Subject: Folding engine hoist for small garages

Hello,

We sell workshop equipment to small garages and home mechanics. Many of them lift engines and gearboxes out of cars alone, then need the floor back the same evening. We want a folding engine hoist crane on wheels that one person works by hand, with no mains or compressed air. We expect to sell 2,000 a year.

It has to lift 2,000 kg at 0.85 m out from the top of its upright, and 500 kg at 1.35 m, with marked steps between. With 2,000 kg on it the hook must travel from 0.5 m to 1.7 m above the floor, lifting all the way. With light loads it should go from 0.1 m to 2.1 m. Nobody should have to push harder than 450 N. The load must stay up when the user lets go, come down under his control, and never drop because he tried to lift too much. We proof-load a sample at 150 % at the stated reaches, and nothing may stay bent.

The base must roll under a car with 220 mm clear below its front, and be no longer than 2.1 m in use. Put away, the crane should stand on a patch of floor 1.0 m deep and 1.2 m wide, and pass under a 2.0 m door. We would like it under 110 kg, for the pallet rate.

The garages are unheated: -10 to 40 °C, damp concrete, spilt oil. Customers use ordinary engine slings, which must not slip off the hook.

Our aim is 450 euros ex works, with any tooling paid back by the first year's cranes.

Kind regards,
Purchasing, workshop equipment

---

**Keeping two tonnes upright and off the floor**

1. **Legs reach under the load.** A short base with a counterweight loses at once: 2,000 kg hanging 0.85 m ahead of the front wheels needs 1,700 kg one metre behind them, and the crane may weigh 110. So two legs run under the car, splayed 10°. The hook's farthest point is 1,534 mm ahead of the boom pivot. The front wheels touch the floor at least 1,656 mm ahead, so the load always hangs inside the wheels.

2. **A swinging boom, not a fixed jib.** A fixed jib with a chain hoist needs its beam at about 2.5 m to bring the hook to 2.1 m, and cannot pass a 2.0 m door. A boom hinged 1,428 mm up swings from 46° below level to 53° above. An extension slides in it and is bolted at one of the boom's four holes, 185 mm apart. The hook then hangs 978, 1,163, 1,348 or 1,533 mm from the pivot, for 2,000, 1,500, 1,000 and 500 kg.

3. **A hydraulic ram, not a screw.** A screw that holds its load by friction wastes more than half the work put in. A ram holds on closed valves and lowers through a screw valve.

**The hardest lift is at the bottom**

4. **The ram pushes 301 mm from the pivot.** Its lever is 300 mm with the boom level but only 152 mm at the lowest position. There the hook arm is 720 mm, so the ram needs 19.62 kN x 720 / 152 = 93 kN. At 250 mm from the pivot it would need 119 kN. At 400 mm the same swing takes a 609 mm stroke from a ram only 622 mm long when closed, and eyes, piston and ends already use 250 mm. The chosen ram is 705 mm closed with 455 mm of stroke.

5. **Bore 45 mm at 620 bar.** 93 kN at 62 MPa needs at least 43.7 mm. A 45 mm bore gives 98.6 kN. A 50 mm bore would take 893 cm³ of oil per stroke, and the 80 mm reservoir holds 800.

6. **A 12 mm plunger.** 93 kN on the 45 mm bore is 58.5 MPa, which puts 6.6 kN on the plunger. It works 30 mm from the link pivot and the hand 538 mm, so the hand pushes 370 N. A 14 mm plunger would ask for 500 N. The price is 1.6 mm of ram per stroke.

7. **The overload valve opens from the pump chamber, between the two check balls.** It stops the pumping. Behind the outlet ball it could let a load down. Its spring presses 23.3 N/mm x 8.4 mm = 196 N on a 2 mm seat, which is 62 MPa.

**Steel where the bending is**

8. **Boom 80 x 60 x 4 with a strap over a post and a belly plate.** At the ram bolt the bending is 19.62 kN x 677 mm = 13.3 kN m. The bare tube would bear about 600 MPa, against a yield of 500. Strap and plate bring a level rated load down to an estimated 220 to 235 MPa. The 70 x 50 x 5 extension is worst at the third hole: 9.81 kN x 433 mm / 18,100 mm³ = 235 MPa.

9. **Six casters.** With only four, each leg bears 5.69 kN x 1,236 mm / 24,200 mm³ = 291 MPa at its front pin, and 436 at proof load. A middle pair brings that to about 215. They stand 1 mm clear when unloaded, so the leg pins go in by hand. If a dip leaves them hanging, the rear casters carry up to about 745 kg each, and the front type is rated only 750. So the rear pair is the middle type, rated 1,500, on 17 mm of packing.

10. **The mast leans back 18.5° on two stays.** Its foot stands 386 mm ahead of the rear tube, between the rear and middle casters. The load acts 592 mm ahead of the foot and the stays 277 mm behind it, so each stay pulls 19.62 kN x 592 / 277 / 2 = 21 kN.

**Giving the floor back**

11. **The legs swing up; they don't come off.** Loose legs would be two 1.5 m tubes to store. Each leg sits between 10 mm cheeks on two 16 mm pins. With the front pin out it swings up until it leans on the stub's end, 10° past upright. The pin then goes into a spare hole and shuts it in.

12. **Rear casters sit on sliding outriggers.** They widen the stance for work and slide in for storage.

**Making 2,000 a year without press tools**

The cost aim and the first-year payback rule out large dies, so most pieces are sawn or laser cut.

- Box tubes, S355, but S500MC for boom and extension: sawn and drilled in jigs, with plain mitres.
- Cheeks and belly plate, S500MC, and lugs, pads, packers and foot, S355: laser cut from few thicknesses.
- Stays and strap, S500MC: laser cut and bent on a press brake. The mast head's inside radius is only one thickness, so its S355 is ordered in a cold-forming grade.
- Base, mast and boom: MIG welded in fixtures, then powder coated. The rear tube's bore stays bare and greased. Each boom hole is to have its rated load stencilled beside it; the stencil isn't in the model yet.
- Outriggers: zinc plated, because paint would scrape off.
- Valve base, ductile iron: sand cast, as the pattern is cheap and a solid block would go mostly to swarf. It needs draft and straight drillings that can be plugged.
- Reservoir, S235: tube, faced at the ends and drilled.
- Cylinder, 42CrMo4, hardened and tempered: honed tube, turned at the ends. Rod and plunger, C45: ground and hard chromed, the rod's flats being milled first.
- Piston and spring seat: free-cutting steel, turned.
- Top nut, pump barrel, link post and release screw, C45: turned.
- Leg pins: cold headed and hardened. Springs and clips: formed from spring wire.

**Bought**

- Swivel casters; chain with hook and sprung latch.
- Bolts, nuts, washers, rivets, balls, seals, plugs, restrictor, spring pins, handle grip.

**Order of assembly**

1. Weld and coat base, mast and boom.
2. Fit balls, springs, plugs, overload valve and release screw to the valve base, then post, barrel, plunger and socket.
3. Pass the rod through the top nut and screw on the piston. Screw in the cylinder, add the reservoir, insert the rod and tighten the nut. Fill, bleed and test.
4. Bolt on the casters, slide in and lock the outriggers, pin the legs.
5. Bolt on the mast, then the stays.
6. Bolt in the ram's foot, the boom pivot, then the rod's eye.
7. Slide in the extension, bolt it, hang the chain and stow the handle.

**Check against the brief**

The model has neither the flow valve nor the lower overload settings asked for here, and each holds up its release.

- Reach: met, 938 and 1,493 mm from the mast head with the boom level, where 850 and 1,350 are asked.
- 2,000 kg over the whole travel: 98.6 kN against 93, about 6 % in hand, of which friction takes some 3 %. To be tested; each overload valve is set to no less than 620 bar when its ram is tested.
- Strength at rated load: to be tested. The boom's estimate at the lowest position is 305 MPa of 500, and the cylinder's foot bears 387 MPa of hoop stress at 620 bar. Normalized C45 yields at about 340, so the cylinder is of 42CrMo4, hardened and tempered to yield at 650 or more, above 387 x 1.5 = 581.
- Hook height: met, 445 to 1,928 mm with 2,000 kg, 44 to 2,373 mm at the longest reach; the brief asks for 500 to 1,700 and 100 to 2,100.
- Hand force: met at the pump by calculation, 370 N before friction, or 391 at 620 bar, of the 450 allowed. Pushing the loaded crane along is to be tested.
- Holding and lowering: holding is to be tested, controlled lowering is missed. With the release wide open a rated load sinks at an estimated 0.3 m/s with the boom level and about 0.5 near the bottom. The empty boom takes about a minute. A pressure-compensated flow valve must replace the restrictor, so that heavy loads sink slowly; its flow is still open, as is room in the valve base for one that bears 620 bar.
- Overload: missed at the longer reaches. The pump stops and the load stays up, but the valve senses ram force, not load. With the boom level at the shortest reach it opens near 150 % of the rating, and at the two longest only the load to be stencilled beside the hole protects the extension. So the valve must open lower at each longer hole; the means, settings and cost have to be worked out.
- 150 % proof load: not shown yet. The stays reach about 380 MPa at their cranks and the inner cheeks 275 x 1.5 = 413, both past the yield of S355. The extension, at 235 x 1.5 = 353, would have nothing to spare in it. So stays, cheeks, boom tube, strap, belly plate and extension are of S500MC, which yields at 500 MPa; the boom asks most, 305 x 1.5 = 458, which leaves 9 % on an estimate. The legs, of S355, have little more at about 215 x 1.5 = 323. Both stresses, with welds and notches, have to be worked out closely before release, then tested.
- Under the car: met, 196 mm, or 201 with a leg pin's clip turned upright, under a car 220 mm clear. Length: met, 1.82 m of 2.1 with the casters at their worst turn.
- Storage: met, about 0.85 m deep, 1.00 m wide, 1.68 m high, within 1.0, 1.2 and 2.0.
- Mass: missed, about 128 kg. Thinner walls in the legs and boom would not bear the proof load. Will the buyer take 128 kg, or the legs in a parcel of their own?
- Cold: the stroke takes 724 cm³ of the 800, and the air above the oil thins to about 0.55 bar at full stroke; to be tested at -10 °C.
- Damp and oil: to be tested. Paint, zinc and chrome cover the outside, but the rear tube's bore has only grease.
- Slings: the hook has a sprung latch; to be tested.
- Cost: not costed. Sawn tube, laser-cut plate, a sand casting and catalogue casters and chain serve it; the stronger steels and four heavy casters work against it. Quotes are needed for the parts, and for the pattern, jigs and fixtures, whose payback by the first 2,000 cranes is open too.
- Other weak spots: a full ram stroke takes about 280 pump strokes. At full extension a 30 mm rod would buckle at an estimated 97 kN, just under what the pump can give, though rated loads ask only half of that there. So the rod is 35 mm, (35/30)⁴ = 1.85 times as stiff, with flats to fit the boom lugs.

design.py (build123d, millimetres) builds the pieces and their assembly, and ends with product, the parts list, where each made piece names the folder of its shop programs. Its other words: bodies: what moves as one, the first standing still; joins: how the copies of a body hold; joints: a tree, each at 0 in the pose drawn; stops: copies that meet at the end of a range; loops: pins that close a linkage; rolls: how it runs on the floor; springs: their two ends; order: each copy with the way it comes from, and how far; show: about six seconds of the product at work; along: threaded on before the wire is fixed; limbs: a latch, tab or flap that bends as part of its piece; carries: the load of its use; yearly: how many are made in a year; spec: the ratings, loads, sizes and flows of such a product. Part 1 of 2:

FILE: design.py
"""Folding 2-ton shop crane with a hand-pumped 10-tonne ram."""
from math import acos, asin, atan2, cos, degrees, hypot, radians, sin, sqrt, tan

from build123d import *


# Cold-formed box tubes to EN 10219: width, depth, wall
LEG_TUBE = MAST_TUBE = (70, 70, 5)
REAR_TUBE = STUB_TUBE = (70, 70, 4)
CROSS_TUBE, OUTRIGGER_TUBE, POST_TUBE = (70, 70, 6), (60, 60, 3), (40, 30, 3)
BOOM_TUBE, EXTENSION_TUBE = (60, 80, 4), (50, 70, 5)
CORNER = 2  # outside corner radius, in walls
PLATE, CHEEK_T, LUG_T, STAY_T = 8, 10, 10, 8
M8_HOLE, M12_HOLE, M16_HOLE = 9, 13, 17

# Base; places along a leg count from the middle of the rear tube
DECK, SPLAY, LEG_ROOT = 195, 10, 178
LEG_Z, OUTRIGGER_Z = DECK - LEG_TUBE[1] / 2, DECK - REAR_TUBE[2] - OUTRIGGER_TUBE[1] / 2
STAY_FOOT, STUB_END, LEG_START, LEG_END = 105, 218, 240, 1775
LEG_PINS, SPARE_PIN, PIN_HOLE = (260, 476), (302, 17), 17
STAY_SLEEVE = (20, 3.5, STUB_TUBE[0])  # welded through the stub and dressed flush, so that the stay bolt clamps solid steel
CHEEK_START, CHEEK_END, CHEEK_LOW, CHEEK_HIGH, CHEEK_R = 150, 512, -40, 36, 6
SHIM_T = 2.5  # a filler under each inner cheek, flush with the weld's edges, gives the coated leg its side play
CHEEK_GAP = STUB_TUBE[0] + SHIM_T
STUB_START = REAR_TUBE[0] / 2 / cos(radians(SPLAY)) + SHIM_T / 2 * tan(radians(SPLAY))
CHEEK_FACE = CHEEK_GAP / 2 + CHEEK_T
PAD_AT, PAD_LENGTH, TIP_CASTER = 462, 100, 1712
REAR_HALF, LOCK_Y, LOCK_HOLE = 385, 330, 12.5
OUTRIGGER_END, OUTRIGGER_LENGTH, REAR_CASTER = 525, 350, 473
OUTRIGGER_SETTINGS = (-35, 0, 80)  # the lock bolt's tip enters a hole at each; the last leaves 130 in the rear tube
PIN_D, PIN_COLLAR, PIN_NOSE, PIN_LENGTH, CLIP_AT = 16, (22, 4), (11, 10), 2 * CHEEK_FACE + 10, 2 * CHEEK_FACE + 2.5
RING_AT, RING_HOLE, RING_R, RING_WIRE, RING_TILT, CLIP_WIRE, CLIP_HOLE = 9, 4.5, 14, 2.5, 70, 2.5, 3
PIN_TURNS = (0, 0, 35, 35)
CLIP_BITE = 0.2  # both legs of the clip press this far into the pin
CLIP_SADDLE, CLIP_WAIST, CLIP_TAIL = ((PIN_D + CLIP_WIRE) / 2 - CLIP_BITE, 85), (5, 80), (10, 70)  # radius, angle
CLIP_START, CLIP_RISE, CLIP_EYE, CLIP_TIP = 55, 18, 210, (20, (CLIP_HOLE - CLIP_WIRE) / 2 + CLIP_BITE, 0)

# Swivel casters: wheel, overall height, trail, gauge of plate and fork; standard top plate with M8 holes on 76 x 32 centres.
# The middle pair stands within 1 of the floor, so that the leg pins go in freely; under load it bears up to 1,000 kg each.
# The rear pair is of the same heavy type; two plates, the thin one on top, bring it level with the front casters.
END_CASTER, HEAVY_CASTER, WHEEL_WIDTH, CASTER_TURNS = (89, 125, 30, 3), (76, 114, 22, 4), 32, (42, 35, 5, 5, 20, 25)
PACKER_T, THIN_PACKER = OUTRIGGER_Z - OUTRIGGER_TUBE[1] / 2 - (DECK - LEG_TUBE[1]) + END_CASTER[1] - HEAVY_CASTER[1], 5
CASTER_PLATE, RACE_DEPTH = (100, 58), 8
CASTER_HOLES = [(x, y) for x in (-38, 38) for y in (-16, 16)]

# Mast
LEAN, HEAD_Z, PIVOT_Z, STAY_Z = 18.5, 1360, 1428, 1275
FOOT_T, FOOT_LENGTH, FOOT_WIDTH, FOOT_BOLT = 12, 160, 80, 57
FOOT_Z = DECK + FOOT_T
MAST_LENGTH = (HEAD_Z - FOOT_Z) / cos(radians(LEAN))
MAST_X = -MAST_LENGTH * sin(radians(LEAN))
STAY_TOP = (STAY_Z - FOOT_Z) / cos(radians(LEAN))
CROSS_HALF = LEG_ROOT - MAST_X * tan(radians(SPLAY)) - CHEEK_FACE / cos(radians(SPLAY))
HEAD_LENGTH, HEAD_WIDTH, HEAD_HEIGHT, HEAD_BEND = 80, 86, 100, 8
RAM_FOOT, RAM_OFFSET, MAST_LUG_BASE, LUG_GAP, LUG_R = 306, 88, (218, 322), 32, 21
STAY_WIDTH, STAY_TABS, STAY_END, STAY_BEND = 40, (50, 60), 26, 25
HOLDER, HOLDER_AT, HANDLE, HANDLE_SLOT, GRIP = (30, 2, 150), 100, (25, 3, 600), (4.5, 10), (29, 100)
HOLDER_SPACER = (12, 20, 90)  # finger room behind the grip

# Boom; places along it count from the pivot. Rated 2,000, 1,500, 1,000 and 500 kg at its four holes
DROOP, BOOM_AXIS, BOOM_START, BOOM_END = 8, 75, -45, 915
BELLY_T, BELLY_END, BELLY_TIP = 6, 720, (90, 20)  # length and end width of its taper
BOOM_LOW, BOOM_TOP = BOOM_AXIS - BOOM_TUBE[1] / 2, BOOM_AXIS + BOOM_TUBE[1] / 2
FIRST_HOLE, HOLE_PITCH = 208, 185
BOOM_HOLES = [FIRST_HOLE + i * HOLE_PITCH for i in range(4)]
ROD_BOLT, BOOM_LUG_BASE, PIVOT_LUG_BASE = (301, 0), 82, 66
SLEEVE = (27, 5, HEAD_WIDTH - 2 * PLATE - 1)
POST_AT, POST_HEIGHT = 321, 65
STRAP_WIDTH, STRAP_T, STRAP_BEND, STRAP_CROWN, STRAP_FEET = 50, 6, 12, 44, (8, 55, 828, 870)
EXTENSION_START, EXTENSION_END, CHAIN_BOLT = 290, 1215, (1163, 59)
CHAIN_SLOT, CHAIN_SLOT_R = (88, 28), 7
LINK_WIRE, LINK_PITCH, LINK_INSIDE, END_LINK_INSIDE, LINKS, EYE_R = 10, 40, 15, 18, 6, 14
# Hook sections: inner point, outer point, thickness
HOOK_ROWS = [((-17, -28), (-20, -17), 9), ((-4, -32), (4, -14), 13), ((9, -42), (25, -31), 16), ((16, -58), (38, -56), 19),
             ((12, -72), (29, -86), 20), ((0, -77), (0, -100), 20), ((-12, -73), (-26, -88), 17),
             ((-22, -62), (-35, -68), 12), ((-31, -47), (-35, -48), 5)]
LATCH_PIN, LATCH_LENGTH = (-14, -23), 38

# Ram; heights count from its lower bolt. It lifts and holds each hole's rated load from the lowest position to the highest.
# Filled to the plug with ISO VG 22 oil
CLOSED, STROKE, BORE, ROD_D, RUN, SLIP = 705, 455, 45, 35, 0.1, 0.2
BASE_D, BASE_LOW, BASE_TOP, FLOOR, SPIGOT_TOP, DRAFT = 88, 28, 66, 60, 88, 1.5
LOBE, VALVE_BLOCK, BASE_PAD, PAD_TURN = (-90, -18, -39, 40, 10), (-61, 26, 0, 66, 4), (28, 52, 4), 35  # from and to in x and y, corner
EYE_WIDTH, EYE_END, EYE_ROOT = 30, 20, 54
TANK_D, TANK_WALL, TANK_TOP, FILLER_Z, FILLER_D = 80, 1.5, 615, 472, 8
TANK_BORE = TANK_D - 2 * TANK_WALL
TANK_GROOVE, BASE_GROOVE_Z, NUT_GROOVE_Z = (73, 3.2), 71, 8  # for O-ring 73 x 2.5
CYLINDER_D, CYLINDER_THREAD, THREAD_LENGTH, RELIEF = 57, (56, 1.5), 24, 4
CYLINDER_TOP = TANK_TOP - RELIEF
# The cylinder's foot seals sideways in a bored seat, whatever its thread's torque
FOOT_SEAT, FOOT_LEAD, FOOT_GROOVE, FOOT_GROOVE_Z = (53, 9), (54.4, 1.5), (49.8, 4.2), 2  # for O-ring 49 x 2 and its back-up ring
FOOT_NOSE = FOOT_SEAT[1] + RELIEF
NUT_SPIGOT, NUT_FLANGE, NUT_HEX = 20, (79, 11), (55, 12)
ROD_GROOVE, ROD_GROOVE_Z = (39.8, 4), 32  # for O-ring 34.5 x 3
PISTON_LENGTH, PISTON_LAND, PISTON_SLEEVE, PISTON_NOSE = TANK_TOP - FLOOR - STROKE, 45, 44, (19, 2)
PISTON_D, PISTON_GROOVE, PISTON_GROOVE_Z, BACKUP = BORE - 0.3, (40.2, 5.5), 10, 1.5  # for O-ring 40 x 3 and its back-up ring
PISTON_FLATS = (36, 16)  # for a spanner: across, length
STUD, ROD_TAP, ROD_DRILL, ROD_END = (16, 2, 22), 26, 33, 19
ROD_FLATS = (30, 25)  # to fit between the boom lugs: across, length below the bolt
ROD_BOLT_Z = CLOSED - FLOOR - PISTON_LENGTH
VENT_D, VENT_Z, MOUTH = 3, TANK_TOP - NUT_SPIGOT - 15, (46.5, 37, 3)  # the mouth is wider than the piston seal: bore, depth, lead-in

# Pump
PUMP_X, PUMP_Y, PLUNGER_D, ARM, TILT = -61, -18, 12, 30, 11
POST_Y = PUMP_Y + ARM * cos(radians(TILT))
BARREL_HEX, BARREL_LENGTH, BARREL_FLOOR, BARREL_STUD, BARREL_PORT = 19, 45, 3, (14, 1.5, 10), 6
SEAL_WASHER = 1.5
PLUNGER_PIN, SMALL_GROOVE, PLUNGER_GROOVE_Z = 73, (8.8, 2.7), 3  # for O-ring 8.5 x 2
PLUNGER_EYE, PLUNGER_NECK, NECK_RELIEF = (22, 12), 64, (11.4, 2)  # a ball with two flats, between the yoke plates, over a grinding relief
RIVET_D, RIVET_HOLE, FORK_GAP, FORK_WIDTH = 8, 8.3, 13, 19
POST_D, POST_STUD, POST_SLOT, POST_PIN, POST_TOP = 24, (12, 1.75, 25), 4, 19, 29
POST_RISE = 11  # the post is turned into line with the plunger, then locked by its thin nut
LINK_BAR, LINK_LENGTH, LINK_END = (12, 20), 58, 9
SOCKET, SOCKET_RISE, SOCKET_TAIL, YOKE_T, YOKE_END = (32, 3, 75), 28.5, 12, 3, 10
# The socket's angle to the link: up against the link's corner, down until the plunger bottoms
PUMP_UP = degrees(asin((SOCKET_RISE - SOCKET[0] / 2) / hypot(LINK_BAR[1] / 2, LINK_END)) - atan2(LINK_END, LINK_BAR[1] / 2))
BOTTOMED = asin((SEAL_WASHER + BARREL_FLOOR + PLUNGER_PIN - POST_RISE - POST_PIN - LINK_LENGTH) / ARM)
PUMP_DOWN = degrees(BOTTOMED + asin((POST_Y - PUMP_Y - ARM * cos(BOTTOMED)) / LINK_LENGTH))

# Valves and their drillings: mouth, direction, (diameter, depth) of each drill, (thread, pitch, depth)
# The overload valve opens from the pump chamber, between the two check balls, so it stops the pump and never drops a load.
# The delivery passes under it, from behind the outlet ball to the cylinder.
ROW, DELIVERY_Z, OVERLOAD_Z, RETURN_Z, PORT_R, DRILL_POINT = 43, 38, 45.5, 49, 32, 140
CHECK_FACE, BLOCK_FACE, SPOT_FACE, LEAD_IN = -86, 64, 23, 60
CROSS_X, OVERLOAD_X, FEED_X, RELEASE_X, DRAIN_Y, RETURN_Y, DOWN = -71, -44, -12, 8, 11, 24, (0, 0, -1)
SUCTION_X, RETURN_X, RELEASE_PORT = -sqrt(PORT_R**2 - PUMP_Y**2), -sqrt(PORT_R**2 - RETURN_Y**2), sqrt(PORT_R**2 - RELEASE_X**2)
DRILLINGS = {
    "check valves": ((CHECK_FACE, PUMP_Y, ROW), (1, 0, 0), [(12.5, 19), (7.5, 48), (5, SUCTION_X - CHECK_FACE - 1)], (14, 1.5, 11)),
    "delivery": ((LOBE[0], 0, DELIVERY_Z), (1, 0, 0), [(7, FEED_X - LOBE[0] + 2)], (8, 1, 11)),
    "cross drilling": ((CROSS_X, LOBE[3], DELIVERY_Z), (0, -1, 0), [(7, 15), (6.5, LOBE[3] - PUMP_Y)], (8, 1, 11)),
    "release valve": ((RELEASE_X, BLOCK_FACE, ROW), (0, -1, 0), [(16, 6), (12, 18), (9, 33), (7.5, 44), (4.5, BLOCK_FACE - DRAIN_Y + 1)], (10, 1, 31)),
    "overload valve": ((OVERLOAD_X, BLOCK_FACE, OVERLOAD_Z), (0, -1, 0), [(12.5, 55), (2, BLOCK_FACE - PUMP_Y - 1)], (14, 1.5, 25)),
    "overload return": ((LOBE[0], RETURN_Y, RETURN_Z), (1, 0, 0), [(7, RETURN_X - LOBE[0] + 2)], (8, 1, 11)),
    "pump seat": ((PUMP_X, PUMP_Y, BASE_TOP), DOWN, [(12.5, 13.5), (4, BASE_TOP - ROW)], (14, 1.5, 11)),
    "link post": ((PUMP_X, POST_Y, BASE_TOP), DOWN, [(10.2, 20.5)], (*POST_STUD[:2], 17.5)),
    "suction port": ((SUCTION_X, PUMP_Y, SPIGOT_TOP), DOWN, [(4, SPIGOT_TOP - ROW + 2)], None),
    "release port": ((RELEASE_X, RELEASE_PORT, SPIGOT_TOP), DOWN, [(4, SPIGOT_TOP - ROW)], None),
    "overload port": ((RETURN_X, RETURN_Y, SPIGOT_TOP), DOWN, [(4, SPIGOT_TOP - RETURN_Z)], None),
    "cylinder feed": ((FEED_X, 0, FLOOR), DOWN, [(4, FLOOR - DELIVERY_Z)], None),
    "cylinder drain": ((RELEASE_X, DRAIN_Y, FLOOR), DOWN, [(5, FLOOR - ROW)], (6, 1, 9)),
}
REAMED = {"check valves": (7.5, 5), "release valve": (12, 4.5), "overload valve": (2,)}  # the four ball seats, and the release screw's gland
SMALL_BALL, LARGE_BALL, OVERLOAD_BALL, PLUG_LENGTH = 6, 9, 4, 9
RESTRICTOR = (6, 6, 1)  # thread, length, orifice; with the release wide open a rated load sinks at 0.3 m/s
# Plugs and pump barrel have the short fine threads of standard hydraulic ports
# Springs: outside diameter, wire, active coils, preload; the overload valve opens at 620 bar
INLET_SPRING, OUTLET_SPRING, OVERLOAD_SPRING = (6, 0.5, 20, 2), (7.5, 0.6, 4, 2.5), (12, 2, 7, 8.4)
OVERLOAD_LENGTH, SEAT_DISC, SEAT_STEM, SEAT_DIMPLE, ADJUSTER = 29, (12, 3), (7.5, 5), 3, 8
# Release screw from its tip: diameter and length of nose, thread, neck, gland and stem; a pin stops the gland after two turns
RELEASE_STEPS = [(6, 11), (10, 9), (8, 3), (12 - RUN, 8.5), (8, 26.5)]
RELEASE_GROOVE_Z, RELEASE_PIN_Z, RELEASE_PIN, RELEASE_TRAVEL = 24.5, 52, (3, 24), 2

ON_FLOOR = (Align.CENTER, Align.CENTER, Align.MIN)


def polar(r, angle):
    return r * cos(radians(angle)), r * sin(radians(angle))


def box_tube(section, start, end, mitres=(0, 0), across=(), upright=()):
    """A box tube along x, mitred in plan, with holes (x, z, d) across it and (x, y, d) upright."""
    width, depth, wall = section
    first, last = (tan(radians(m)) * width for m in mitres)
    with BuildPart() as tube:
        with BuildSketch(Plane.YZ.offset(start - width)):
            RectangleRounded(width, depth, CORNER * wall)
            RectangleRounded(width - 2 * wall, depth - 2 * wall, (CORNER - 1) * wall, mode=Mode.SUBTRACT)
        extrude(amount=end - start + 2 * width)
        with BuildSketch():
            Polygon((start - first, -width), (end - last, -width), (end + last, width), (start + first, width), align=None)
        extrude(amount=depth, both=True, mode=Mode.INTERSECT)
        for x, z, d in across:
            with Locations(Plane.XZ * Pos(x, z)):
                Hole(d / 2)
        for x, y, d in upright:
            with Locations((x, y)):
                Hole(d / 2)
    return tube.part


def with_caster_holes(tube, at):
    """Four bolt holes in the bottom wall."""
    with BuildPart() as drilled:
        add(tube)
        with Locations([(at + x, y) for x, y in CASTER_HOLES]):
            Cylinder(M8_HOLE / 2, DECK, align=(Align.CENTER, Align.CENTER, Align.MAX), mode=Mode.SUBTRACT)
    return drilled.part


def flat_plate(length, width, thickness, corner, holes, hole_d):
    with BuildPart() as plate:
        with BuildSketch():
            RectangleRounded(length, width, corner)
            with Locations(holes):
                Circle(hole_d / 2, mode=Mode.SUBTRACT)
        extrude(amount=thickness)
    return plate.part


def lug(left, right, rise, hole_d, thickness):
    """An ear round a bolt at the origin; its welded edge runs from left to right at y = rise."""
    reach = lambda x, side: degrees(atan2(rise, x)) + side * degrees(acos(LUG_R / hypot(x, rise)))
    with BuildPart() as ear:
        with BuildSketch():
            Polygon((right, rise), (left, rise), polar(LUG_R, reach(left, 1)), (0, 0), polar(LUG_R, reach(right, -1)), align=None)
            Circle(LUG_R)
            Circle(hole_d / 2, mode=Mode.SUBTRACT)
        extrude(amount=thickness)
    return ear.part


def ring(inside, outside, length):
    with BuildPart() as piece:
        with BuildSketch():
            Circle(outside / 2)
            Circle(inside / 2, mode=Mode.SUBTRACT)
        extrude(amount=length)
    return piece.part


def round_tube(d, wall, length):
    return ring(d - 2 * wall, d, length)


def turned(outline):
    """A body of revolution from (diameter, z) points."""
    with BuildPart() as piece:
        with BuildSketch(Plane.XZ):
            Polygon([(d / 2, z) for d, z in outline], align=None)
        revolve(axis=Axis.Z)
    return piece.part


def groove(d, size, z):
    return [(d, z), (size[0], z), (size[0], z + size[1]), (d, z + size[1])]


def cone(d, point=DRILL_POINT):
    return d / 2 / tan(radians(point / 2))


def drilling(d, depth, point=DRILL_POINT):
    """The room that a drill leaves, along z from its mouth."""
    return turned([(0, -2), (d, -2), (d, depth), (0, depth + cone(d, point))])


def hexagon(flats, height):
    """A hexagon with chamfered corners."""
    with BuildPart() as piece:
        with BuildSketch():
            RegularPolygon(flats / 2, 6, major_radius=False)
        extrude(amount=height)
        edge = 0.06 * flats
        add(turned([(0, 0), (flats, 0), (1.2 * flats, edge), (1.2 * flats, height - edge), (flats, height), (0, height)]), mode=Mode.INTERSECT)
    return piece.part


# ---------------------------------------------------------------- base and legs
def make_rear_tube():  # its bore is left free of paint, and greased for the outriggers
    with BuildPart() as tube:
        add(box_tube(REAR_TUBE, -REAR_HALF, REAR_HALF))
        with BuildSketch(Plane.XZ):
            with Locations((-LOCK_Y, 0), (LOCK_Y, 0)):
                Circle(LOCK_HOLE / 2)
        extrude(amount=REAR_TUBE[0], mode=Mode.SUBTRACT)
    return tube.part


def make_stub():
    return box_tube(STUB_TUBE, STUB_START, STUB_END, (SPLAY, 0), across=[(STAY_FOOT, 0, STAY_SLEEVE[0] + SLIP)])


def make_stay_sleeve():
    return round_tube(*STAY_SLEEVE)


def make_cross_member():
    return box_tube(CROSS_TUBE, -CROSS_HALF, CROSS_HALF, (-SPLAY, SPLAY), upright=[(s * FOOT_BOLT, 0, M16_HOLE) for s in (-1, 1)])


def make_cheek():
    with BuildPart() as cheek:
        with BuildSketch():
            with Locations((CHEEK_START, CHEEK_LOW)):
                RectangleRounded(CHEEK_END - CHEEK_START, CHEEK_HIGH - CHEEK_LOW, CHEEK_R, align=Align.MIN)
            with Locations(SPARE_PIN, *[(x, 0) for x in LEG_PINS]):
                Circle(PIN_HOLE / 2, mode=Mode.SUBTRACT)
        extrude(amount=CHEEK_T)
    return cheek.part


def make_cheek_shim():  # as high as the stub's flat side
    with BuildPart() as shim:
        Box(STUB_END - CHEEK_START, STUB_TUBE[1] - 2 * CORNER * STUB_TUBE[2], SHIM_T, align=(Align.MIN, Align.CENTER, Align.MIN))
    return shim.part


def make_caster_pad():  # tapped M8; the leg lies on it
    return flat_plate(PAD_LENGTH, CHEEK_GAP, CHEEK_T, 2, CASTER_HOLES, 8)


def make_leg():
    return with_caster_holes(box_tube(LEG_TUBE, LEG_START, LEG_END, across=[(x, 0, PIN_HOLE) for x in LEG_PINS]), TIP_CASTER)


def make_outrigger():  # zinc plated and passivated black, as it slides in the rear tube
    locks = [(LOCK_Y - out, 0, LOCK_HOLE) for out in OUTRIGGER_SETTINGS]
    return with_caster_holes(box_tube(OUTRIGGER_TUBE, OUTRIGGER_END - OUTRIGGER_LENGTH, OUTRIGGER_END, across=locks), REAR_CASTER)


def make_caster_packer():
    return flat_plate(*CASTER_PLATE, PACKER_T - THIN_PACKER, 8, CASTER_HOLES, M8_HOLE)


def make_thin_packer():
    return flat_plate(*CASTER_PLATE, THIN_PACKER, 8, CASTER_HOLES, M8_HOLE)

def ring_pin_outline():
    (collar, height), (nose, length) = PIN_COLLAR, PIN_NOSE
    return [(0, -PIN_LENGTH), (PIN_D - 3, -PIN_LENGTH), (PIN_D, 2 - PIN_LENGTH), (PIN_D, 0), (collar - 1, 0), (collar, 0.5), (collar, height - 0.5), (collar - 1, height),
            (nose + 2, height), (nose, height + 1), (nose, height + length - 1), (nose - 2, height + length), (0, height + length)]


def make_ring_pin():
    with BuildPart() as pin:
        add(turned(ring_pin_outline()))
        for z, d in (RING_AT, RING_HOLE), (-CLIP_AT, CLIP_HOLE):
            with Locations(Plane.YZ * Pos(0, z)):
                Hole(d / 2)
    return pin.part


def make_pull_ring():
    with BuildPart() as hoop:
        Torus(RING_R, RING_WIRE / 2)
    return hoop.part


def clip_line():
    with BuildLine() as line:
        saddle = CenterArc((0, 0), CLIP_SADDLE[0], CLIP_START, CLIP_SADDLE[1])
        JernArc(saddle @ 0, -(saddle % 0), *CLIP_TAIL)
        waist = JernArc(saddle @ 1, saddle % 1, CLIP_WAIST[0], -CLIP_WAIST[1])
        rise = PolarLine(waist @ 1, CLIP_RISE, direction=waist % 1)
        eye = JernArc(rise @ 1, rise % 1, ((rise @ 1).Y - CLIP_TIP[1]) / (1 - cos(radians(CLIP_EYE))), CLIP_EYE)
        Line(eye @ 1, CLIP_TIP)
    return line.wire(), eye


def make_r_clip():
    with BuildPart() as clip:
        with BuildSketch(Plane(CLIP_TIP, z_dir=(1, 0, 0))):
            Circle(CLIP_WIRE / 2)
        sweep(path=clip_line()[0])
    return clip.part

def make_caster_plate(thickness):  # origin on its top face
    with BuildPart() as plate:
        with Locations((0, 0, -thickness)):
            add(flat_plate(*CASTER_PLATE, thickness, 8, CASTER_HOLES, M8_HOLE))
        add(turned([(0, -thickness), (54, -thickness), (54, -thickness - 4), (46, -thickness - RACE_DEPTH), (0, -thickness - RACE_DEPTH)]))
    return plate.part


def make_caster_fork(wheel, height, trail, gauge):
    top, axle, half = -gauge - RACE_DEPTH, wheel / 2 - height, WHEEL_WIDTH / 2 + 2
    with BuildPart() as fork:
        with BuildSketch(Plane.XZ):
            Polygon((-trail - 10, axle), (-trail + 9, axle - 5), (22, top - 18), (24, top), (-22, top), align=None)
            with Locations((-trail, axle)):
                Circle(10.5)
        extrude(amount=half + gauge, both=True)
        fillet(fork.edges().filter_by(Axis.X).group_by(Axis.Z)[-1], 5)
        with Locations((0, 0, top - 8)):
            Cylinder(29, 8, align=ON_FLOOR)
        with Locations((0, 0, top - 8)):
            Box(2 * wheel, 2 * half, height, align=(Align.CENTER, Align.CENTER, Align.MAX), mode=Mode.SUBTRACT)
        with Locations(Plane.XZ * Pos(-trail, axle)):
            Cylinder(4, 2 * (half + gauge + 7))
            with Locations((0, 0, half + gauge), (0, 0, -half - gauge - 6)):
                add(hexagon(13, 6))
    return fork.part


def make_caster_wheel(d):
    half = WHEEL_WIDTH / 2
    side = [(8.4, half + 1.5), (20, half + 1.5), (23, 3), (d - 18, 3), (d - 13, half), (d - 4, half), (d, half - 2)]
    with BuildPart() as wheel:
        add(turned(side + [(x, -z) for x, z in reversed(side)]))
        with PolarLocations(0.27 * d, 6):
            Hole(0.085 * d)
    return wheel.part


# ---------------------------------------------------------------- mast
def make_mast():
    return box_tube(MAST_TUBE, 0, MAST_LENGTH, (-LEAN, -LEAN), upright=[(STAY_TOP, 0, M16_HOLE)])


def make_mast_foot():
    return flat_plate(FOOT_LENGTH, FOOT_WIDTH, FOOT_T, 4, [(-FOOT_BOLT, 0), (FOOT_BOLT, 0)], M16_HOLE)


def make_mast_head():
    with BuildPart() as head:
        with BuildSketch(Plane.YZ):
            RectangleRounded(HEAD_WIDTH, 2 * HEAD_HEIGHT, HEAD_BEND + PLATE, align=(Align.CENTER, Align.MIN))
            offset(amount=-PLATE, mode=Mode.SUBTRACT)
            split(bisect_by=Plane.XZ.offset(-HEAD_HEIGHT))
        extrude(amount=HEAD_LENGTH / 2, both=True)
        with Locations(Plane.XZ * Pos(0, PIVOT_Z - HEAD_Z)):
            Hole(M16_HOLE / 2)
    return head.part


def make_mast_lug():
    return lug(MAST_LUG_BASE[0] - RAM_FOOT, MAST_LUG_BASE[1] - RAM_FOOT, RAM_OFFSET - MAST_TUBE[0] / 2, M16_HOLE, LUG_T)


def leg_frame(side):
    """x runs out along the leg; side -1 is the near one."""
    return Location((0, side * LEG_ROOT, LEG_Z), (0, 0, 180 - side * SPLAY))


def stub_frame(side):
    """The same for the stub, which lies against the outer cheek."""
    return leg_frame(side) * Pos(Y=-side * SHIM_T / 2)


def stay_layout():
    """The near stay's way down from its top bolt, its length between bolts, and its bends (place, skew, angle)."""
    top = Vector(MAST_X + STAY_TOP * sin(radians(LEAN)), -(MAST_TUBE[1] + STAY_T) / 2, STAY_Z)
    foot = (stub_frame(-1) * Pos(STAY_FOOT, -(STUB_TUBE[0] + STAY_T) / 2)).position
    mast_side, stub_side = Vector(0, -1, 0), Vector(polar(1, SPLAY - 90))
    middle = last = foot - top
    for _ in range(5):
        first = Vector(middle.X, 0, middle.Z).normalized()
        middle = foot - last.normalized() * STAY_TABS[1] - top - first * STAY_TABS[0]
        across = mast_side.cross(first)
        normal = middle.cross(across).normalized()
        crease, turn = stub_side.cross(normal), normal.get_angle(stub_side)
        last = middle.rotate(Axis((0, 0, 0), crease), -turn)
    knee = STAY_TABS[0] + middle.length
    return first, knee + STAY_TABS[1], [(STAY_TABS[0], 0, first.get_angle(middle)), (knee, crease.get_angle(middle) - 90, -turn)]


STAY_WAY, STAY_LENGTH, STAY_BENDS = stay_layout()


def stay_blank():
    with BuildSketch() as blank:
        with Locations((STAY_LENGTH / 2, 0)):
            SlotCenterToCenter(STAY_LENGTH, 2 * STAY_END)
            Rectangle(2 * STAY_LENGTH, STAY_WIDTH, mode=Mode.INTERSECT)
        Circle(M16_HOLE / 2, mode=Mode.SUBTRACT)
        with Locations((STAY_LENGTH, 0)):
            Circle(M12_HOLE / 2, mode=Mode.SUBTRACT)
    return blank.sketch.face()


def make_near_stay():  # the lower bend is skew, to meet the splayed stub
    rest, place, radius = Solid.extrude(Pos(Z=-STAY_T / 2) * stay_blank(), (0, 0, STAY_T)), Location(), STAY_BEND + STAY_T / 2
    with BuildPart() as stay:
        for at, skew, angle in STAY_BENDS:
            line, zone, r = Location((at, 0), -skew), radius * radians(abs(angle)), radius * angle / abs(angle)
            cuts = [Plane(line * Pos(X=zone * (k - 0.5)) * Rot(Y=90)) for k in (0, 0.5, 1)]
            folds = [place * line * Pos(-zone / 2, 0, r) * Rot(Y=-angle * k) * Pos(zone * (0.5 - k), 0, -r) * line.inverse() for k in (0, 0.5, 1)]
            add(place * rest.split(cuts[0], Keep.BOTTOM))
            loft([fold * rest.split(cut).faces().filter_by(cut)[0] for fold, cut in zip(folds, cuts)])
            rest, place = rest.split(cuts[2]), folds[2]
        add(place * rest)
    return stay.part


def make_far_stay():
    return make_near_stay().mirror(Plane.XZ)


def make_handle_holder():  # on the far side of the mast
    return round_tube(*HOLDER)


def make_holder_spacer():
    with BuildPart() as spacer:
        Box(*HOLDER_SPACER, align=ON_FLOOR)
    return spacer.part


def make_holder_floor():  # with a drain hole; a second one shuts the socket's tail and seats the handle there
    return ring(6, HOLDER[0], YOKE_T)


def make_handle():  # stowed; it slips into the socket to pump, and its slot turns the release screw
    with BuildPart() as handle:
        add(round_tube(*HANDLE))
        Box(HANDLE[0], HANDLE_SLOT[0], HANDLE_SLOT[1], align=ON_FLOOR, mode=Mode.SUBTRACT)
    return handle.part


def make_grip():
    (d, length), bore = GRIP, HANDLE[0] - 0.6
    return turned([(bore, -length), (d, -length), (d, 0), (d - 6, 3), (0, 3), (0, 0), (bore, 0)])


# ---------------------------------------------------------------- boom
def make_boom():
    return box_tube(BOOM_TUBE, BOOM_START, BOOM_END, across=[(x, 0, M16_HOLE) for x in BOOM_HOLES])


def make_belly_plate():
    half, (taper, tip) = BOOM_TUBE[0] / 2, BELLY_TIP
    edge = [(BOOM_START, half), (BELLY_END - taper, half), (BELLY_END, tip / 2)]
    with BuildPart() as plate:
        with BuildSketch():
            Polygon([(x, -y) for x, y in edge] + edge[::-1], align=None)
            for x, base in (0, PIVOT_LUG_BASE), (ROD_BOLT[0], BOOM_LUG_BASE):  # the lugs stand in notches, welded to plate and tube
                with Locations([(x, s * (LUG_GAP + half) / 2) for s in (-1, 1)]):
                    Rectangle(base + SLIP, half, mode=Mode.SUBTRACT)
        extrude(amount=BELLY_T)
    return plate.part


def make_pivot_lug():
    return lug(-PIVOT_LUG_BASE / 2, PIVOT_LUG_BASE / 2, BOOM_LOW, SLEEVE[0] + SLIP, PLATE)


def make_pivot_sleeve():
    return round_tube(*SLEEVE)


def make_boom_lug():
    return lug(-BOOM_LUG_BASE / 2, BOOM_LUG_BASE / 2, BOOM_LOW - ROD_BOLT[1], M16_HOLE, LUG_T)


def make_brace_post():
    return box_tube(POST_TUBE, 0, POST_HEIGHT)


def strap_line():
    """The corners of the strap's middle line, above the top of the boom."""
    low, high = STRAP_T / 2, POST_HEIGHT + STRAP_T / 2
    crown = [(POST_AT + s * STRAP_CROWN / 2, high) for s in (-1, 1)]
    return [(x, low) for x in STRAP_FEET[:2]] + crown + [(x, low) for x in STRAP_FEET[2:]]


def make_strap():
    with BuildPart() as strap:
        with BuildLine(Plane.XZ):
            FilletPolyline(strap_line(), radius=STRAP_BEND + STRAP_T / 2)
        with BuildSketch(Plane.YZ.offset(STRAP_FEET[0])):
            Rectangle(STRAP_WIDTH, STRAP_T, align=(Align.CENTER, Align.MIN))
        sweep()
    return strap.part


def make_extension():
    holes = [(BOOM_HOLES[1], 0, M16_HOLE), (CHAIN_BOLT[0], CHAIN_BOLT[1] - BOOM_AXIS, M16_HOLE)]
    with BuildPart() as tube:
        add(box_tube(EXTENSION_TUBE, EXTENSION_START, EXTENSION_END, across=holes))
        with BuildSketch():
            with Locations((CHAIN_BOLT[0], 0)):
                RectangleRounded(*CHAIN_SLOT, CHAIN_SLOT_R)
        extrude(amount=-EXTENSION_TUBE[1], mode=Mode.SUBTRACT)
    return tube.part


def make_chain_link(inside):
    with BuildPart() as link:
        with BuildSketch(Plane.XZ, mode=Mode.PRIVATE) as loop:
            SlotOverall(LINK_PITCH + LINK_WIRE, inside + LINK_WIRE, rotation=90)
        with BuildSketch():
            with Locations(((inside + LINK_WIRE) / 2, 0)):
                Circle(LINK_WIRE / 2)
        sweep(path=loop.sketch.wire())
    return link.part


def make_hook():  # origin in its eye
    with BuildPart() as hook:
        for inner, outer, thickness in HOOK_ROWS:
            a, b = (Vector(x, 0, z) for x, z in (inner, outer))
            with BuildSketch(Plane((a + b) / 2, x_dir=b - a, z_dir=(b - a).cross(Vector(0, 1, 0)))):
                Ellipse((b - a).length / 2, thickness / 2)
        loft()
        Torus(EYE_R, LINK_WIRE / 2, rotation=(90, 0, 0))
    return hook.part


def make_latch():  # origin on its rivet
    with BuildPart() as latch:
        with BuildSketch(Plane.XZ):
            Circle(5)
            Polygon((-5, 0), (-4, -LATCH_LENGTH), (-2, -LATCH_LENGTH), (5, 0), align=None)
        extrude(amount=7.5, both=True)
        with Locations((0, 0, 6)):
            Box(20, 12.6, 20, align=(Align.CENTER, Align.CENTER, Align.MAX), mode=Mode.SUBTRACT)
        with Locations(Plane.XZ.offset(7.5), Plane.XZ.offset(-8.5)):
            Cylinder(3, 1, align=ON_FLOOR)
    return latch.part


# ---------------------------------------------------------------- ram
def valve_base_casting():
    """The body and the eye under it, drafted from the top face."""
    with BuildPart() as casting:
        with BuildSketch(Plane.XY.offset(BASE_TOP)) as plan:
            Circle(BASE_D / 2)
            for x0, x1, y0, y1, corner in LOBE, VALVE_BLOCK:
                with Locations((x0, y0)):
                    RectangleRounded(x1 - x0, y1 - y0, corner, align=Align.MIN)
            with Locations(Rot(Z=PAD_TURN)):
                RectangleRounded(*BASE_PAD, align=(Align.CENTER, Align.MAX))
            nook = plan.vertices().sort_by_distance((VALVE_BLOCK[0], LOBE[3]))[0]
            fillet([nook, *[v for v in plan.vertices() if abs(hypot(v.X, v.Y) - BASE_D / 2) < 2]], 4)
        extrude(amount=BASE_LOW - BASE_TOP, taper=DRAFT)
        with BuildPart(mode=Mode.PRIVATE) as eye:
            with BuildSketch(Plane.XZ):
                flank = degrees(atan2(BASE_LOW, EYE_ROOT / 2) - acos(EYE_END / hypot(BASE_LOW, EYE_ROOT / 2)))
                Polygon(polar(EYE_END, flank), (EYE_ROOT / 2, BASE_LOW), (-EYE_ROOT / 2, BASE_LOW), polar(EYE_END, 180 - flank), align=None)
                Circle(EYE_END)
            extrude(amount=EYE_WIDTH, both=True)
            with BuildSketch(Plane.XY.offset(BASE_LOW)):
                Rectangle(BASE_D, EYE_WIDTH)
            extrude(amount=-BASE_LOW - EYE_END - 1, taper=DRAFT, mode=Mode.INTERSECT)
        add(eye.part)
        fillet([e for e in casting.edges() if abs(e.center().Z - BASE_LOW) < 0.01 and e.center().length < hypot(BASE_LOW, EYE_ROOT / 2) + 1], 3)
    return casting.part


def make_valve_base():  # its drillings are brushed and flushed, and each seat is coined with a ball, before the valves go in
    fit, thread, (seat, deep) = TANK_BORE - SLIP, CYLINDER_THREAD[0], FOOT_SEAT
    with BuildPart() as base:
        add(valve_base_casting())
        add(turned([(0, BASE_TOP), (fit, BASE_TOP), *groove(fit, TANK_GROOVE, BASE_GROOVE_Z), (fit, SPIGOT_TOP - 1), (fit - 2, SPIGOT_TOP), (0, SPIGOT_TOP)]))
        with Locations((0, 0, FLOOR)):
            add(turned([(0, 0), (seat, 0), (seat, deep - FOOT_LEAD[1]), (FOOT_LEAD[0], deep), (thread + 0.4, deep), (thread + 0.4, FOOT_NOSE),
                        (thread, FOOT_NOSE), (thread, SPIGOT_TOP - FLOOR), (0, SPIGOT_TOP - FLOOR)]), mode=Mode.SUBTRACT)
        for name, (mouth, way, drills, tap) in DRILLINGS.items():
            with Locations(Plane(mouth, z_dir=way)):
                if name.endswith(("valve", "valves")):
                    Cylinder(SPOT_FACE / 2, 5, align=(Align.CENTER, Align.CENTER, Align.MAX), mode=Mode.SUBTRACT)
                for d, depth in drills:
                    add(drilling(d, depth), mode=Mode.SUBTRACT)
                if name == "release valve":
                    add(drilling(*drills[0], LEAD_IN), mode=Mode.SUBTRACT)
                if tap:
                    Cylinder(tap[0] / 2, tap[2], align=ON_FLOOR, mode=Mode.SUBTRACT)
        with Locations(STOP_PIN):
            Hole(RELEASE_PIN[0] / 2)
        with Locations(Plane.XZ):
            Hole(M16_HOLE / 2)
    return base.part


def cylinder_thread(z):
    """A threaded end that starts at z, with its relief and shoulder."""
    d = CYLINDER_THREAD[0]
    return [(d - 2, z), (d, z + 1), *groove(d, (d - 2, RELIEF), z + THREAD_LENGTH - RELIEF)[:3], (CYLINDER_D, z + THREAD_LENGTH)]


def make_cylinder():  # the cross hole vents the rod side, in the wide mouth, where the piston seal can't touch it
    length, fit, (mouth, depth, lead) = CYLINDER_TOP - FLOOR, FOOT_SEAT[0] - RUN, MOUTH
    foot = [(BORE, 0), (fit - 1, 0), (fit, 0.5), *groove(fit, FOOT_GROOVE, FOOT_GROOVE_Z), (fit, FOOT_NOSE), *cylinder_thread(FOOT_NOSE)]
    top = [(BORE, depth + lead), (mouth, depth), (mouth, 1), (mouth + 1, 0), *cylinder_thread(0)]
    with BuildPart() as cylinder:
        add(turned(foot + [(d, length - z) for d, z in reversed(top)]))
        with BuildSketch(Plane.YZ):
            with Locations((0, VENT_Z - FLOOR)):
                Circle(VENT_D / 2)
        extrude(amount=CYLINDER_D, mode=Mode.SUBTRACT)
    return cylinder.part


def make_reservoir():
    length = TANK_TOP - BASE_TOP
    end = [(TANK_BORE, 1.5), (TANK_BORE + 1, 0), (TANK_D - 1, 0), (TANK_D, 0.5)]
    with BuildPart() as tank:
        add(turned(end + [(d, length - z) for d, z in reversed(end)]))
        with BuildSketch(Plane.YZ):
            with Locations((0, FILLER_Z - BASE_TOP)):
                Circle(FILLER_D / 2)
        extrude(amount=-TANK_D, mode=Mode.SUBTRACT)
    return tank.part


def make_filler_plug():
    return turned([(0, 4), (11, 4), (13, 2), (13, 0), (FILLER_D + 0.6, 0), (FILLER_D + 0.6, -TANK_WALL - 0.4), (FILLER_D + 2, -TANK_WALL - 0.6),
                   (FILLER_D - 1, -7), (0, -7)])


def make_top_nut():
    fit, thread, (flange, height), (flats, rise) = TANK_BORE - SLIP, CYLINDER_THREAD[0], NUT_FLANGE, NUT_HEX
    shoulder, top = NUT_SPIGOT + height, NUT_SPIGOT + height + rise
    with BuildPart() as nut:
        add(turned([(thread, 0), (fit - 2, 0), (fit, 2), *groove(fit, TANK_GROOVE, NUT_GROOVE_Z), (fit, NUT_SPIGOT), (flange, NUT_SPIGOT),
                    (flange, shoulder - 2), (flange - 4, shoulder), (flats + 8, shoulder), (flats + 8, top - 2), (flats + 2, top), (ROD_D + 1, top), (ROD_D, top - 0.5),
                    *reversed(groove(ROD_D, ROD_GROOVE, ROD_GROOVE_Z)), (ROD_D, NUT_SPIGOT), (thread + 0.4, NUT_SPIGOT),
                    (thread + 0.4, NUT_SPIGOT - RELIEF), (thread, NUT_SPIGOT - RELIEF)]))
        with BuildSketch(Plane.XY.offset(shoulder)):
            Circle(flange / 2)
            RegularPolygon(flats / 2, 6, major_radius=False, mode=Mode.SUBTRACT)
        extrude(amount=rise, mode=Mode.SUBTRACT)
    return nut.part


def threaded_stud(d, pitch, length):
    """A stud's outline from its tip at z = 0, with the relief before the shoulder."""
    root = d - 1.5 * pitch
    return [(0, 0), (root, 0), (d, 0.75 * pitch), (d, length - 2 * pitch), (root, length - 2 * pitch), (root, length)]


def make_piston():  # the long sleeve meets the top nut at full stroke; the stud takes thread lock, and is tightened against a bar through the rod's eye
    fit, (nose, height), (flats, length) = PISTON_D, PISTON_NOSE, PISTON_FLATS
    stud = [(d, PISTON_LENGTH + STUD[2] - z) for d, z in reversed(threaded_stud(*STUD))]
    with BuildPart() as piston:
        add(turned([(0, 0), (nose, 0), (nose, height), (fit - 2, height), (fit, height + 2), *groove(fit, PISTON_GROOVE, PISTON_GROOVE_Z),
                    (fit, PISTON_LAND), (PISTON_SLEEVE, PISTON_LAND + 1), (PISTON_SLEEVE, PISTON_LENGTH), *stud]))
        with BuildSketch(Plane.XY.offset(PISTON_LENGTH - length)):
            Circle(BORE / 2)
            Rectangle(flats, BORE, mode=Mode.SUBTRACT)
        extrude(amount=length, mode=Mode.SUBTRACT)
    return piston.part

def make_rod():  # the top nut goes on over the piston end, so that its seal never crosses the bolt hole
    d, top, core = ROD_D - RUN, ROD_BOLT_Z + ROD_END, STUD[0] - STUD[1]
    with BuildPart() as rod:
        add(turned([(0, 0), (d - 2, 0), (d, 3), (d, top - 3), (d - 3, top), (0, top)]))
        add(drilling(core, ROD_DRILL), mode=Mode.SUBTRACT)
        Cylinder(STUD[0] / 2, ROD_TAP, align=ON_FLOOR, mode=Mode.SUBTRACT)
        with BuildSketch(Plane.XY.offset(ROD_BOLT_Z - ROD_FLATS[1])):
            Circle(ROD_D)
            Rectangle(3 * ROD_D, ROD_FLATS[0], mode=Mode.SUBTRACT)
        extrude(amount=ROD_FLATS[1] + 2 * ROD_END, mode=Mode.SUBTRACT)
        with Locations(Plane.XZ * Pos(0, ROD_BOLT_Z)):
            Hole(M16_HOLE / 2)
    return rod.part


def make_pump_barrel():  # origin on its shoulder
    stud = BARREL_STUD[2]
    with BuildPart() as barrel:
        with BuildSketch():
            RegularPolygon(BARREL_HEX / 2, 6, major_radius=False)
        extrude(amount=BARREL_LENGTH)
        add(turned([(d, z - stud) for d, z in threaded_stud(*BARREL_STUD)] + [(0, 0)]))
        with Locations(Plane.XY.offset(BARREL_LENGTH)):
            Hole(BARREL_PORT / 2)
            CounterSinkHole(PLUNGER_D / 2, PLUNGER_D / 2 + 0.6, BARREL_LENGTH - BARREL_FLOOR, 60)
    return barrel.part


def make_plunger():
    d, (ball, flats) = PLUNGER_D - RUN / 2, PLUNGER_EYE
    with BuildPart() as plunger:
        with Locations((0, 0, PLUNGER_PIN)):
            Sphere(ball / 2)
            Box(flats, 2 * ball, 2 * ball, mode=Mode.INTERSECT)
        split(bisect_by=Plane.XY.offset(PLUNGER_NECK))
        add(turned([(0, 0), (d - 1, 0), (d, 1), *groove(d, (SMALL_GROOVE[0], SMALL_GROOVE[1] + BACKUP), PLUNGER_GROOVE_Z),
                    *groove(d, NECK_RELIEF, PLUNGER_NECK - NECK_RELIEF[1])[:3], (0, PLUNGER_NECK)]))
        with Locations(Plane.YZ * Pos(0, PLUNGER_PIN)):
            Hole(RIVET_HOLE / 2)
    return plunger.part

def make_link_post():  # origin on its shoulder
    stud = POST_STUD[2]
    with BuildPart() as post:
        add(turned([(d, z - stud) for d, z in threaded_stud(*POST_STUD)] + [(POST_D, 0), (POST_D, POST_TOP - 1), (POST_D - 2, POST_TOP), (0, POST_TOP)]))
        with BuildSketch(Plane.XY.offset(POST_SLOT + 2)):
            Circle(POST_D)
            Rectangle(FORK_WIDTH, POST_D, mode=Mode.SUBTRACT)
            Rectangle(FORK_GAP, POST_D)
        extrude(amount=POST_TOP, mode=Mode.SUBTRACT)
        with Locations(Plane.YZ * Pos(0, POST_PIN)):
            Hole(RIVET_HOLE / 2)
    return post.part


def make_pump_link():  # its square corner stops the socket on the way up
    with BuildPart() as link:
        with Locations((0, 0, LINK_LENGTH / 2)):
            Box(*LINK_BAR, LINK_LENGTH + 2 * LINK_END)
        with Locations(Plane.YZ, Plane.YZ * Pos(0, LINK_LENGTH)):
            Hole(RIVET_HOLE / 2)
    return link.part


def make_socket():
    return round_tube(*SOCKET)


def make_yoke_plate():
    top = SOCKET_RISE - sqrt(SOCKET[0] ** 2 - FORK_GAP**2) / 2
    with BuildPart() as plate:
        with BuildSketch() as outline:
            with Locations((-YOKE_END, -YOKE_END)):
                Rectangle(ARM + 2 * YOKE_END, YOKE_END + top, align=Align.MIN)
            fillet(outline.vertices().group_by(Axis.Y)[0], YOKE_END)
            with Locations((0, 0), (ARM, 0)):
                Circle(RIVET_HOLE / 2, mode=Mode.SUBTRACT)
        extrude(amount=YOKE_T)
    return plate.part


def make_release_screw():
    (nose, a), (thread, b), (neck, c), (gland, d), (stem, e) = RELEASE_STEPS
    b, c, d, e = a + b, a + b + c, a + b + c + d, a + b + c + d + e
    with BuildPart() as screw:
        add(turned([(0, 0), (nose - 1, 0), (nose, 0.5), (nose, a), (thread - 1.5, a), (thread, a + 0.75), (thread, b), (neck, b), (neck, c), (gland - 1, c), (gland, c + 0.5),
                    *groove(gland, SMALL_GROOVE, RELEASE_GROOVE_Z), (gland, d), (stem, d), (stem, e - 1), (stem - 2, e), (0, e)]))
        with Locations(Plane.YZ * Pos(0, RELEASE_PIN_Z)):
            Hole(RELEASE_PIN[0] / 2)
    return screw.part


def make_spring_seat():
    (disc, height), (stem, length) = SEAT_DISC, SEAT_STEM
    return turned([(0, SEAT_DIMPLE / 2), (SEAT_DIMPLE, 0), (disc - 1, 0), (disc, 0.5), (disc, height), (stem, height),
                   (stem, height + length - 0.5), (stem - 1, height + length), (0, height + length)])


def ball_depth(name, step, ball):
    """How far inside its mouth a ball lies, seated on the edge of the next smaller drilling."""
    (wide, depth), (seat, _) = DRILLINGS[name][2][step:step + 2]
    return depth + cone(wide - seat) - sqrt(ball**2 - seat**2) / 2


def nest(ball, spring):
    """From a ball's centre to the end of the spring that it nests in."""
    return sqrt(ball**2 - (spring[0] - 2 * spring[1]) ** 2) / 2


OUTLET_AT, INLET_AT = ball_depth("check valves", 0, LARGE_BALL), ball_depth("check valves", 1, SMALL_BALL)
RELEASE_AT, OVERLOAD_AT = ball_depth("release valve", 3, SMALL_BALL), ball_depth("overload valve", 0, OVERLOAD_BALL)
OUTLET_START, INLET_START = PLUG_LENGTH - SEAL_WASHER, OUTLET_AT + nest(LARGE_BALL, INLET_SPRING)
OUTLET_LENGTH = OUTLET_AT - nest(LARGE_BALL, OUTLET_SPRING) - OUTLET_START
INLET_LENGTH = INLET_AT - nest(SMALL_BALL, INLET_SPRING) - INLET_START
SEAT_AT = OVERLOAD_AT - OVERLOAD_BALL / sqrt(2) + SEAT_DIMPLE / 2
OVERLOAD_START = SEAT_AT - SEAT_DISC[1] - OVERLOAD_LENGTH
GLAND_OPEN = RELEASE_AT - SMALL_BALL / 2 - sum(length for _, length in RELEASE_STEPS[:4]) - RELEASE_TRAVEL
STOP_PIN = (RELEASE_X + (RELEASE_STEPS[4][0] + RELEASE_PIN[0]) / 2 + SLIP, BLOCK_FACE - GLAND_OPEN + RELEASE_PIN[0] / 2, ROW)


def make_inlet_spring():
    return round_tube(*INLET_SPRING[:2], INLET_LENGTH)


def make_outlet_spring():
    return round_tube(*OUTLET_SPRING[:2], OUTLET_LENGTH)


def make_overload_spring():
    return round_tube(*OVERLOAD_SPRING[:2], OVERLOAD_LENGTH)


# ---------------------------------------------------------------- standard parts
HEXAGONS = {8: (13, 5.3, 6.8), 10: (16, 6.4, 8.4), 12: (18, 7.5, 10.8), 16: (24, 10, 14.8)}  # flats, head, nut
WASHERS, LOCK_WASHERS = {12: (13, 24, 2.5), 16: (17, 30, 3)}, {8: (8.4, 15, 0.8), 16: (16.2, 27.4, 3.5)}
PLUG_HEAD, WELD_NUT, THIN_NUT = (19, 6), (17, 8), (18, 6)  # flats, height


def make_bolt(d, length, head=None):
    with BuildPart() as bolt:
        add(hexagon(*head or HEXAGONS[d][:2]))
        add(turned([(0, 0), (d, 0), (d, 0.6 - length), (d - 1.2, -length), (0, -length)]))
    return bolt.part


def make_nut(d, locking=False, body=None):
    flats, height = body or HEXAGONS[d][::2]
    with BuildPart() as nut:
        add(hexagon(flats, height))
        if locking:
            add(turned([(0, height), (0.94 * flats, height), (0.8 * flats, height + 0.3 * d), (0, height + 0.3 * d)]))
        Hole(d / 2)
    return nut.part


def make_weld_nut():
    with BuildPart() as nut:
        add(make_nut(10, body=WELD_NUT))
        add(ring(10, LOCK_HOLE - RUN, -1.2))
    return nut.part


def make_socket_plug(d, length, orifice=0):
    with BuildPart() as plug:
        add(turned([(0, 0), (d, 0), (d, length - 0.6), (d - 1.2, length), (0, length)]))
        add(hexagon(d / 2, length / 2), mode=Mode.SUBTRACT)
        if orifice:
            Hole(orifice / 2)
    return plug.part


def make_rivet():  # set over a shim, so that the joint swings
    with BuildPart() as rivet:
        with BuildSketch(Plane.XZ):
            with BuildLine():
                rim, crown = (0.875 * RIVET_D, 0), (0, 0.6 * RIVET_D)
                Polyline(rim, (RIVET_D / 2, 0), (RIVET_D / 2, -FORK_WIDTH / 2), (0, -FORK_WIDTH / 2), crown)
                TangentArc(crown, rim, tangent=(1, 0))
            make_face()
        revolve(axis=Axis.Z)
        mirror(about=Plane.XY.offset(-FORK_WIDTH / 2))
    return rivet.part


def make_o_ring(inside, cord):
    with BuildPart() as seal:
        Torus((inside + cord) / 2, cord / 2)
    return seal.part


def make_ball(d):
    with BuildPart() as ball:
        Sphere(d / 2)
    return ball.part


# ---------------------------------------------------------------- places
SIDES, TO_FRONT, TO_BACK, FLIP = (-1, 1), Rot(X=90), Rot(X=-90), Rot(X=180)
MAST = Location((MAST_X, 0, FOOT_Z), (0, LEAN - 90, 0))  # x up the mast, z to its front
BOOM = Location((0, 0, PIVOT_Z), (0, -DROOP, 180))  # x out along the boom, z up
RAM_BOLT, ROD_EYE = (MAST * Pos(RAM_FOOT, 0, RAM_OFFSET)).position, (BOOM * Pos(ROD_BOLT[0], 0, ROD_BOLT[1])).position
RAM = Plane(RAM_BOLT, x_dir=Vector(0, 1, 0).cross(ROD_EYE - RAM_BOLT), z_dir=ROD_EYE - RAM_BOLT).location
RAM_OUT = (ROD_EYE - RAM_BOLT).length - CLOSED
PISTON = RAM * Pos(Z=FLOOR + RAM_OUT)
LINK = RAM * Pos(PUMP_X, POST_Y, BASE_TOP + POST_RISE + POST_PIN)
YOKE = LINK * Pos(Z=LINK_LENGTH) * Rot(X=-TILT)
PLUNGER = LINK * Pos(0, PUMP_Y - POST_Y, LINK_LENGTH + ARM * sin(radians(TILT)) - PLUNGER_PIN)
CHAIN = Pos((BOOM * Pos(CHAIN_BOLT[0], 0, CHAIN_BOLT[1])).position)
CHAIN_TOP = CHAIN * Pos(Z=8)  # on the M16 bolt
HOOK = CHAIN_TOP * Pos(Z=LINK_WIRE / 2 - LINKS * LINK_PITCH - EYE_R)
OUTRIGGERS = [Location((0, 0, OUTRIGGER_Z), (0, 0, 90 * s)) for s in SIDES]
END_CASTERS = [leg_frame(s) * Pos(TIP_CASTER, 0, -LEG_TUBE[1] / 2) for s in SIDES] + [o * Pos(REAR_CASTER, 0, -OUTRIGGER_TUBE[1] / 2 - PACKER_T) for o in OUTRIGGERS]
MID_CASTERS = [leg_frame(s) * Pos(PAD_AT, 0, -LEG_TUBE[1] / 2 - CHEEK_T) for s in SIDES]
FORKS = [Location(c.position, (0, 0, turn)) for c, turn in zip(END_CASTERS + MID_CASTERS, CASTER_TURNS)]
WHEELS = [f * Pos(-trail, 0, d / 2 - height) * TO_FRONT for f, (d, height, trail, _) in zip(FORKS, [END_CASTER] * 2 + [HEAVY_CASTER] * 4)]
PINS = [leg_frame(s) * Pos(x, -s * CHEEK_FACE) * Rot(X=90 * s) * Rot(Z=-turn) for s, x, turn in zip((-1, -1, 1, 1), 2 * LEG_PINS, PIN_TURNS)]
CLIPS = [place * Pos(Z=-CLIP_AT) * Rot(Z=180 * i) for i, place in enumerate(PINS)]
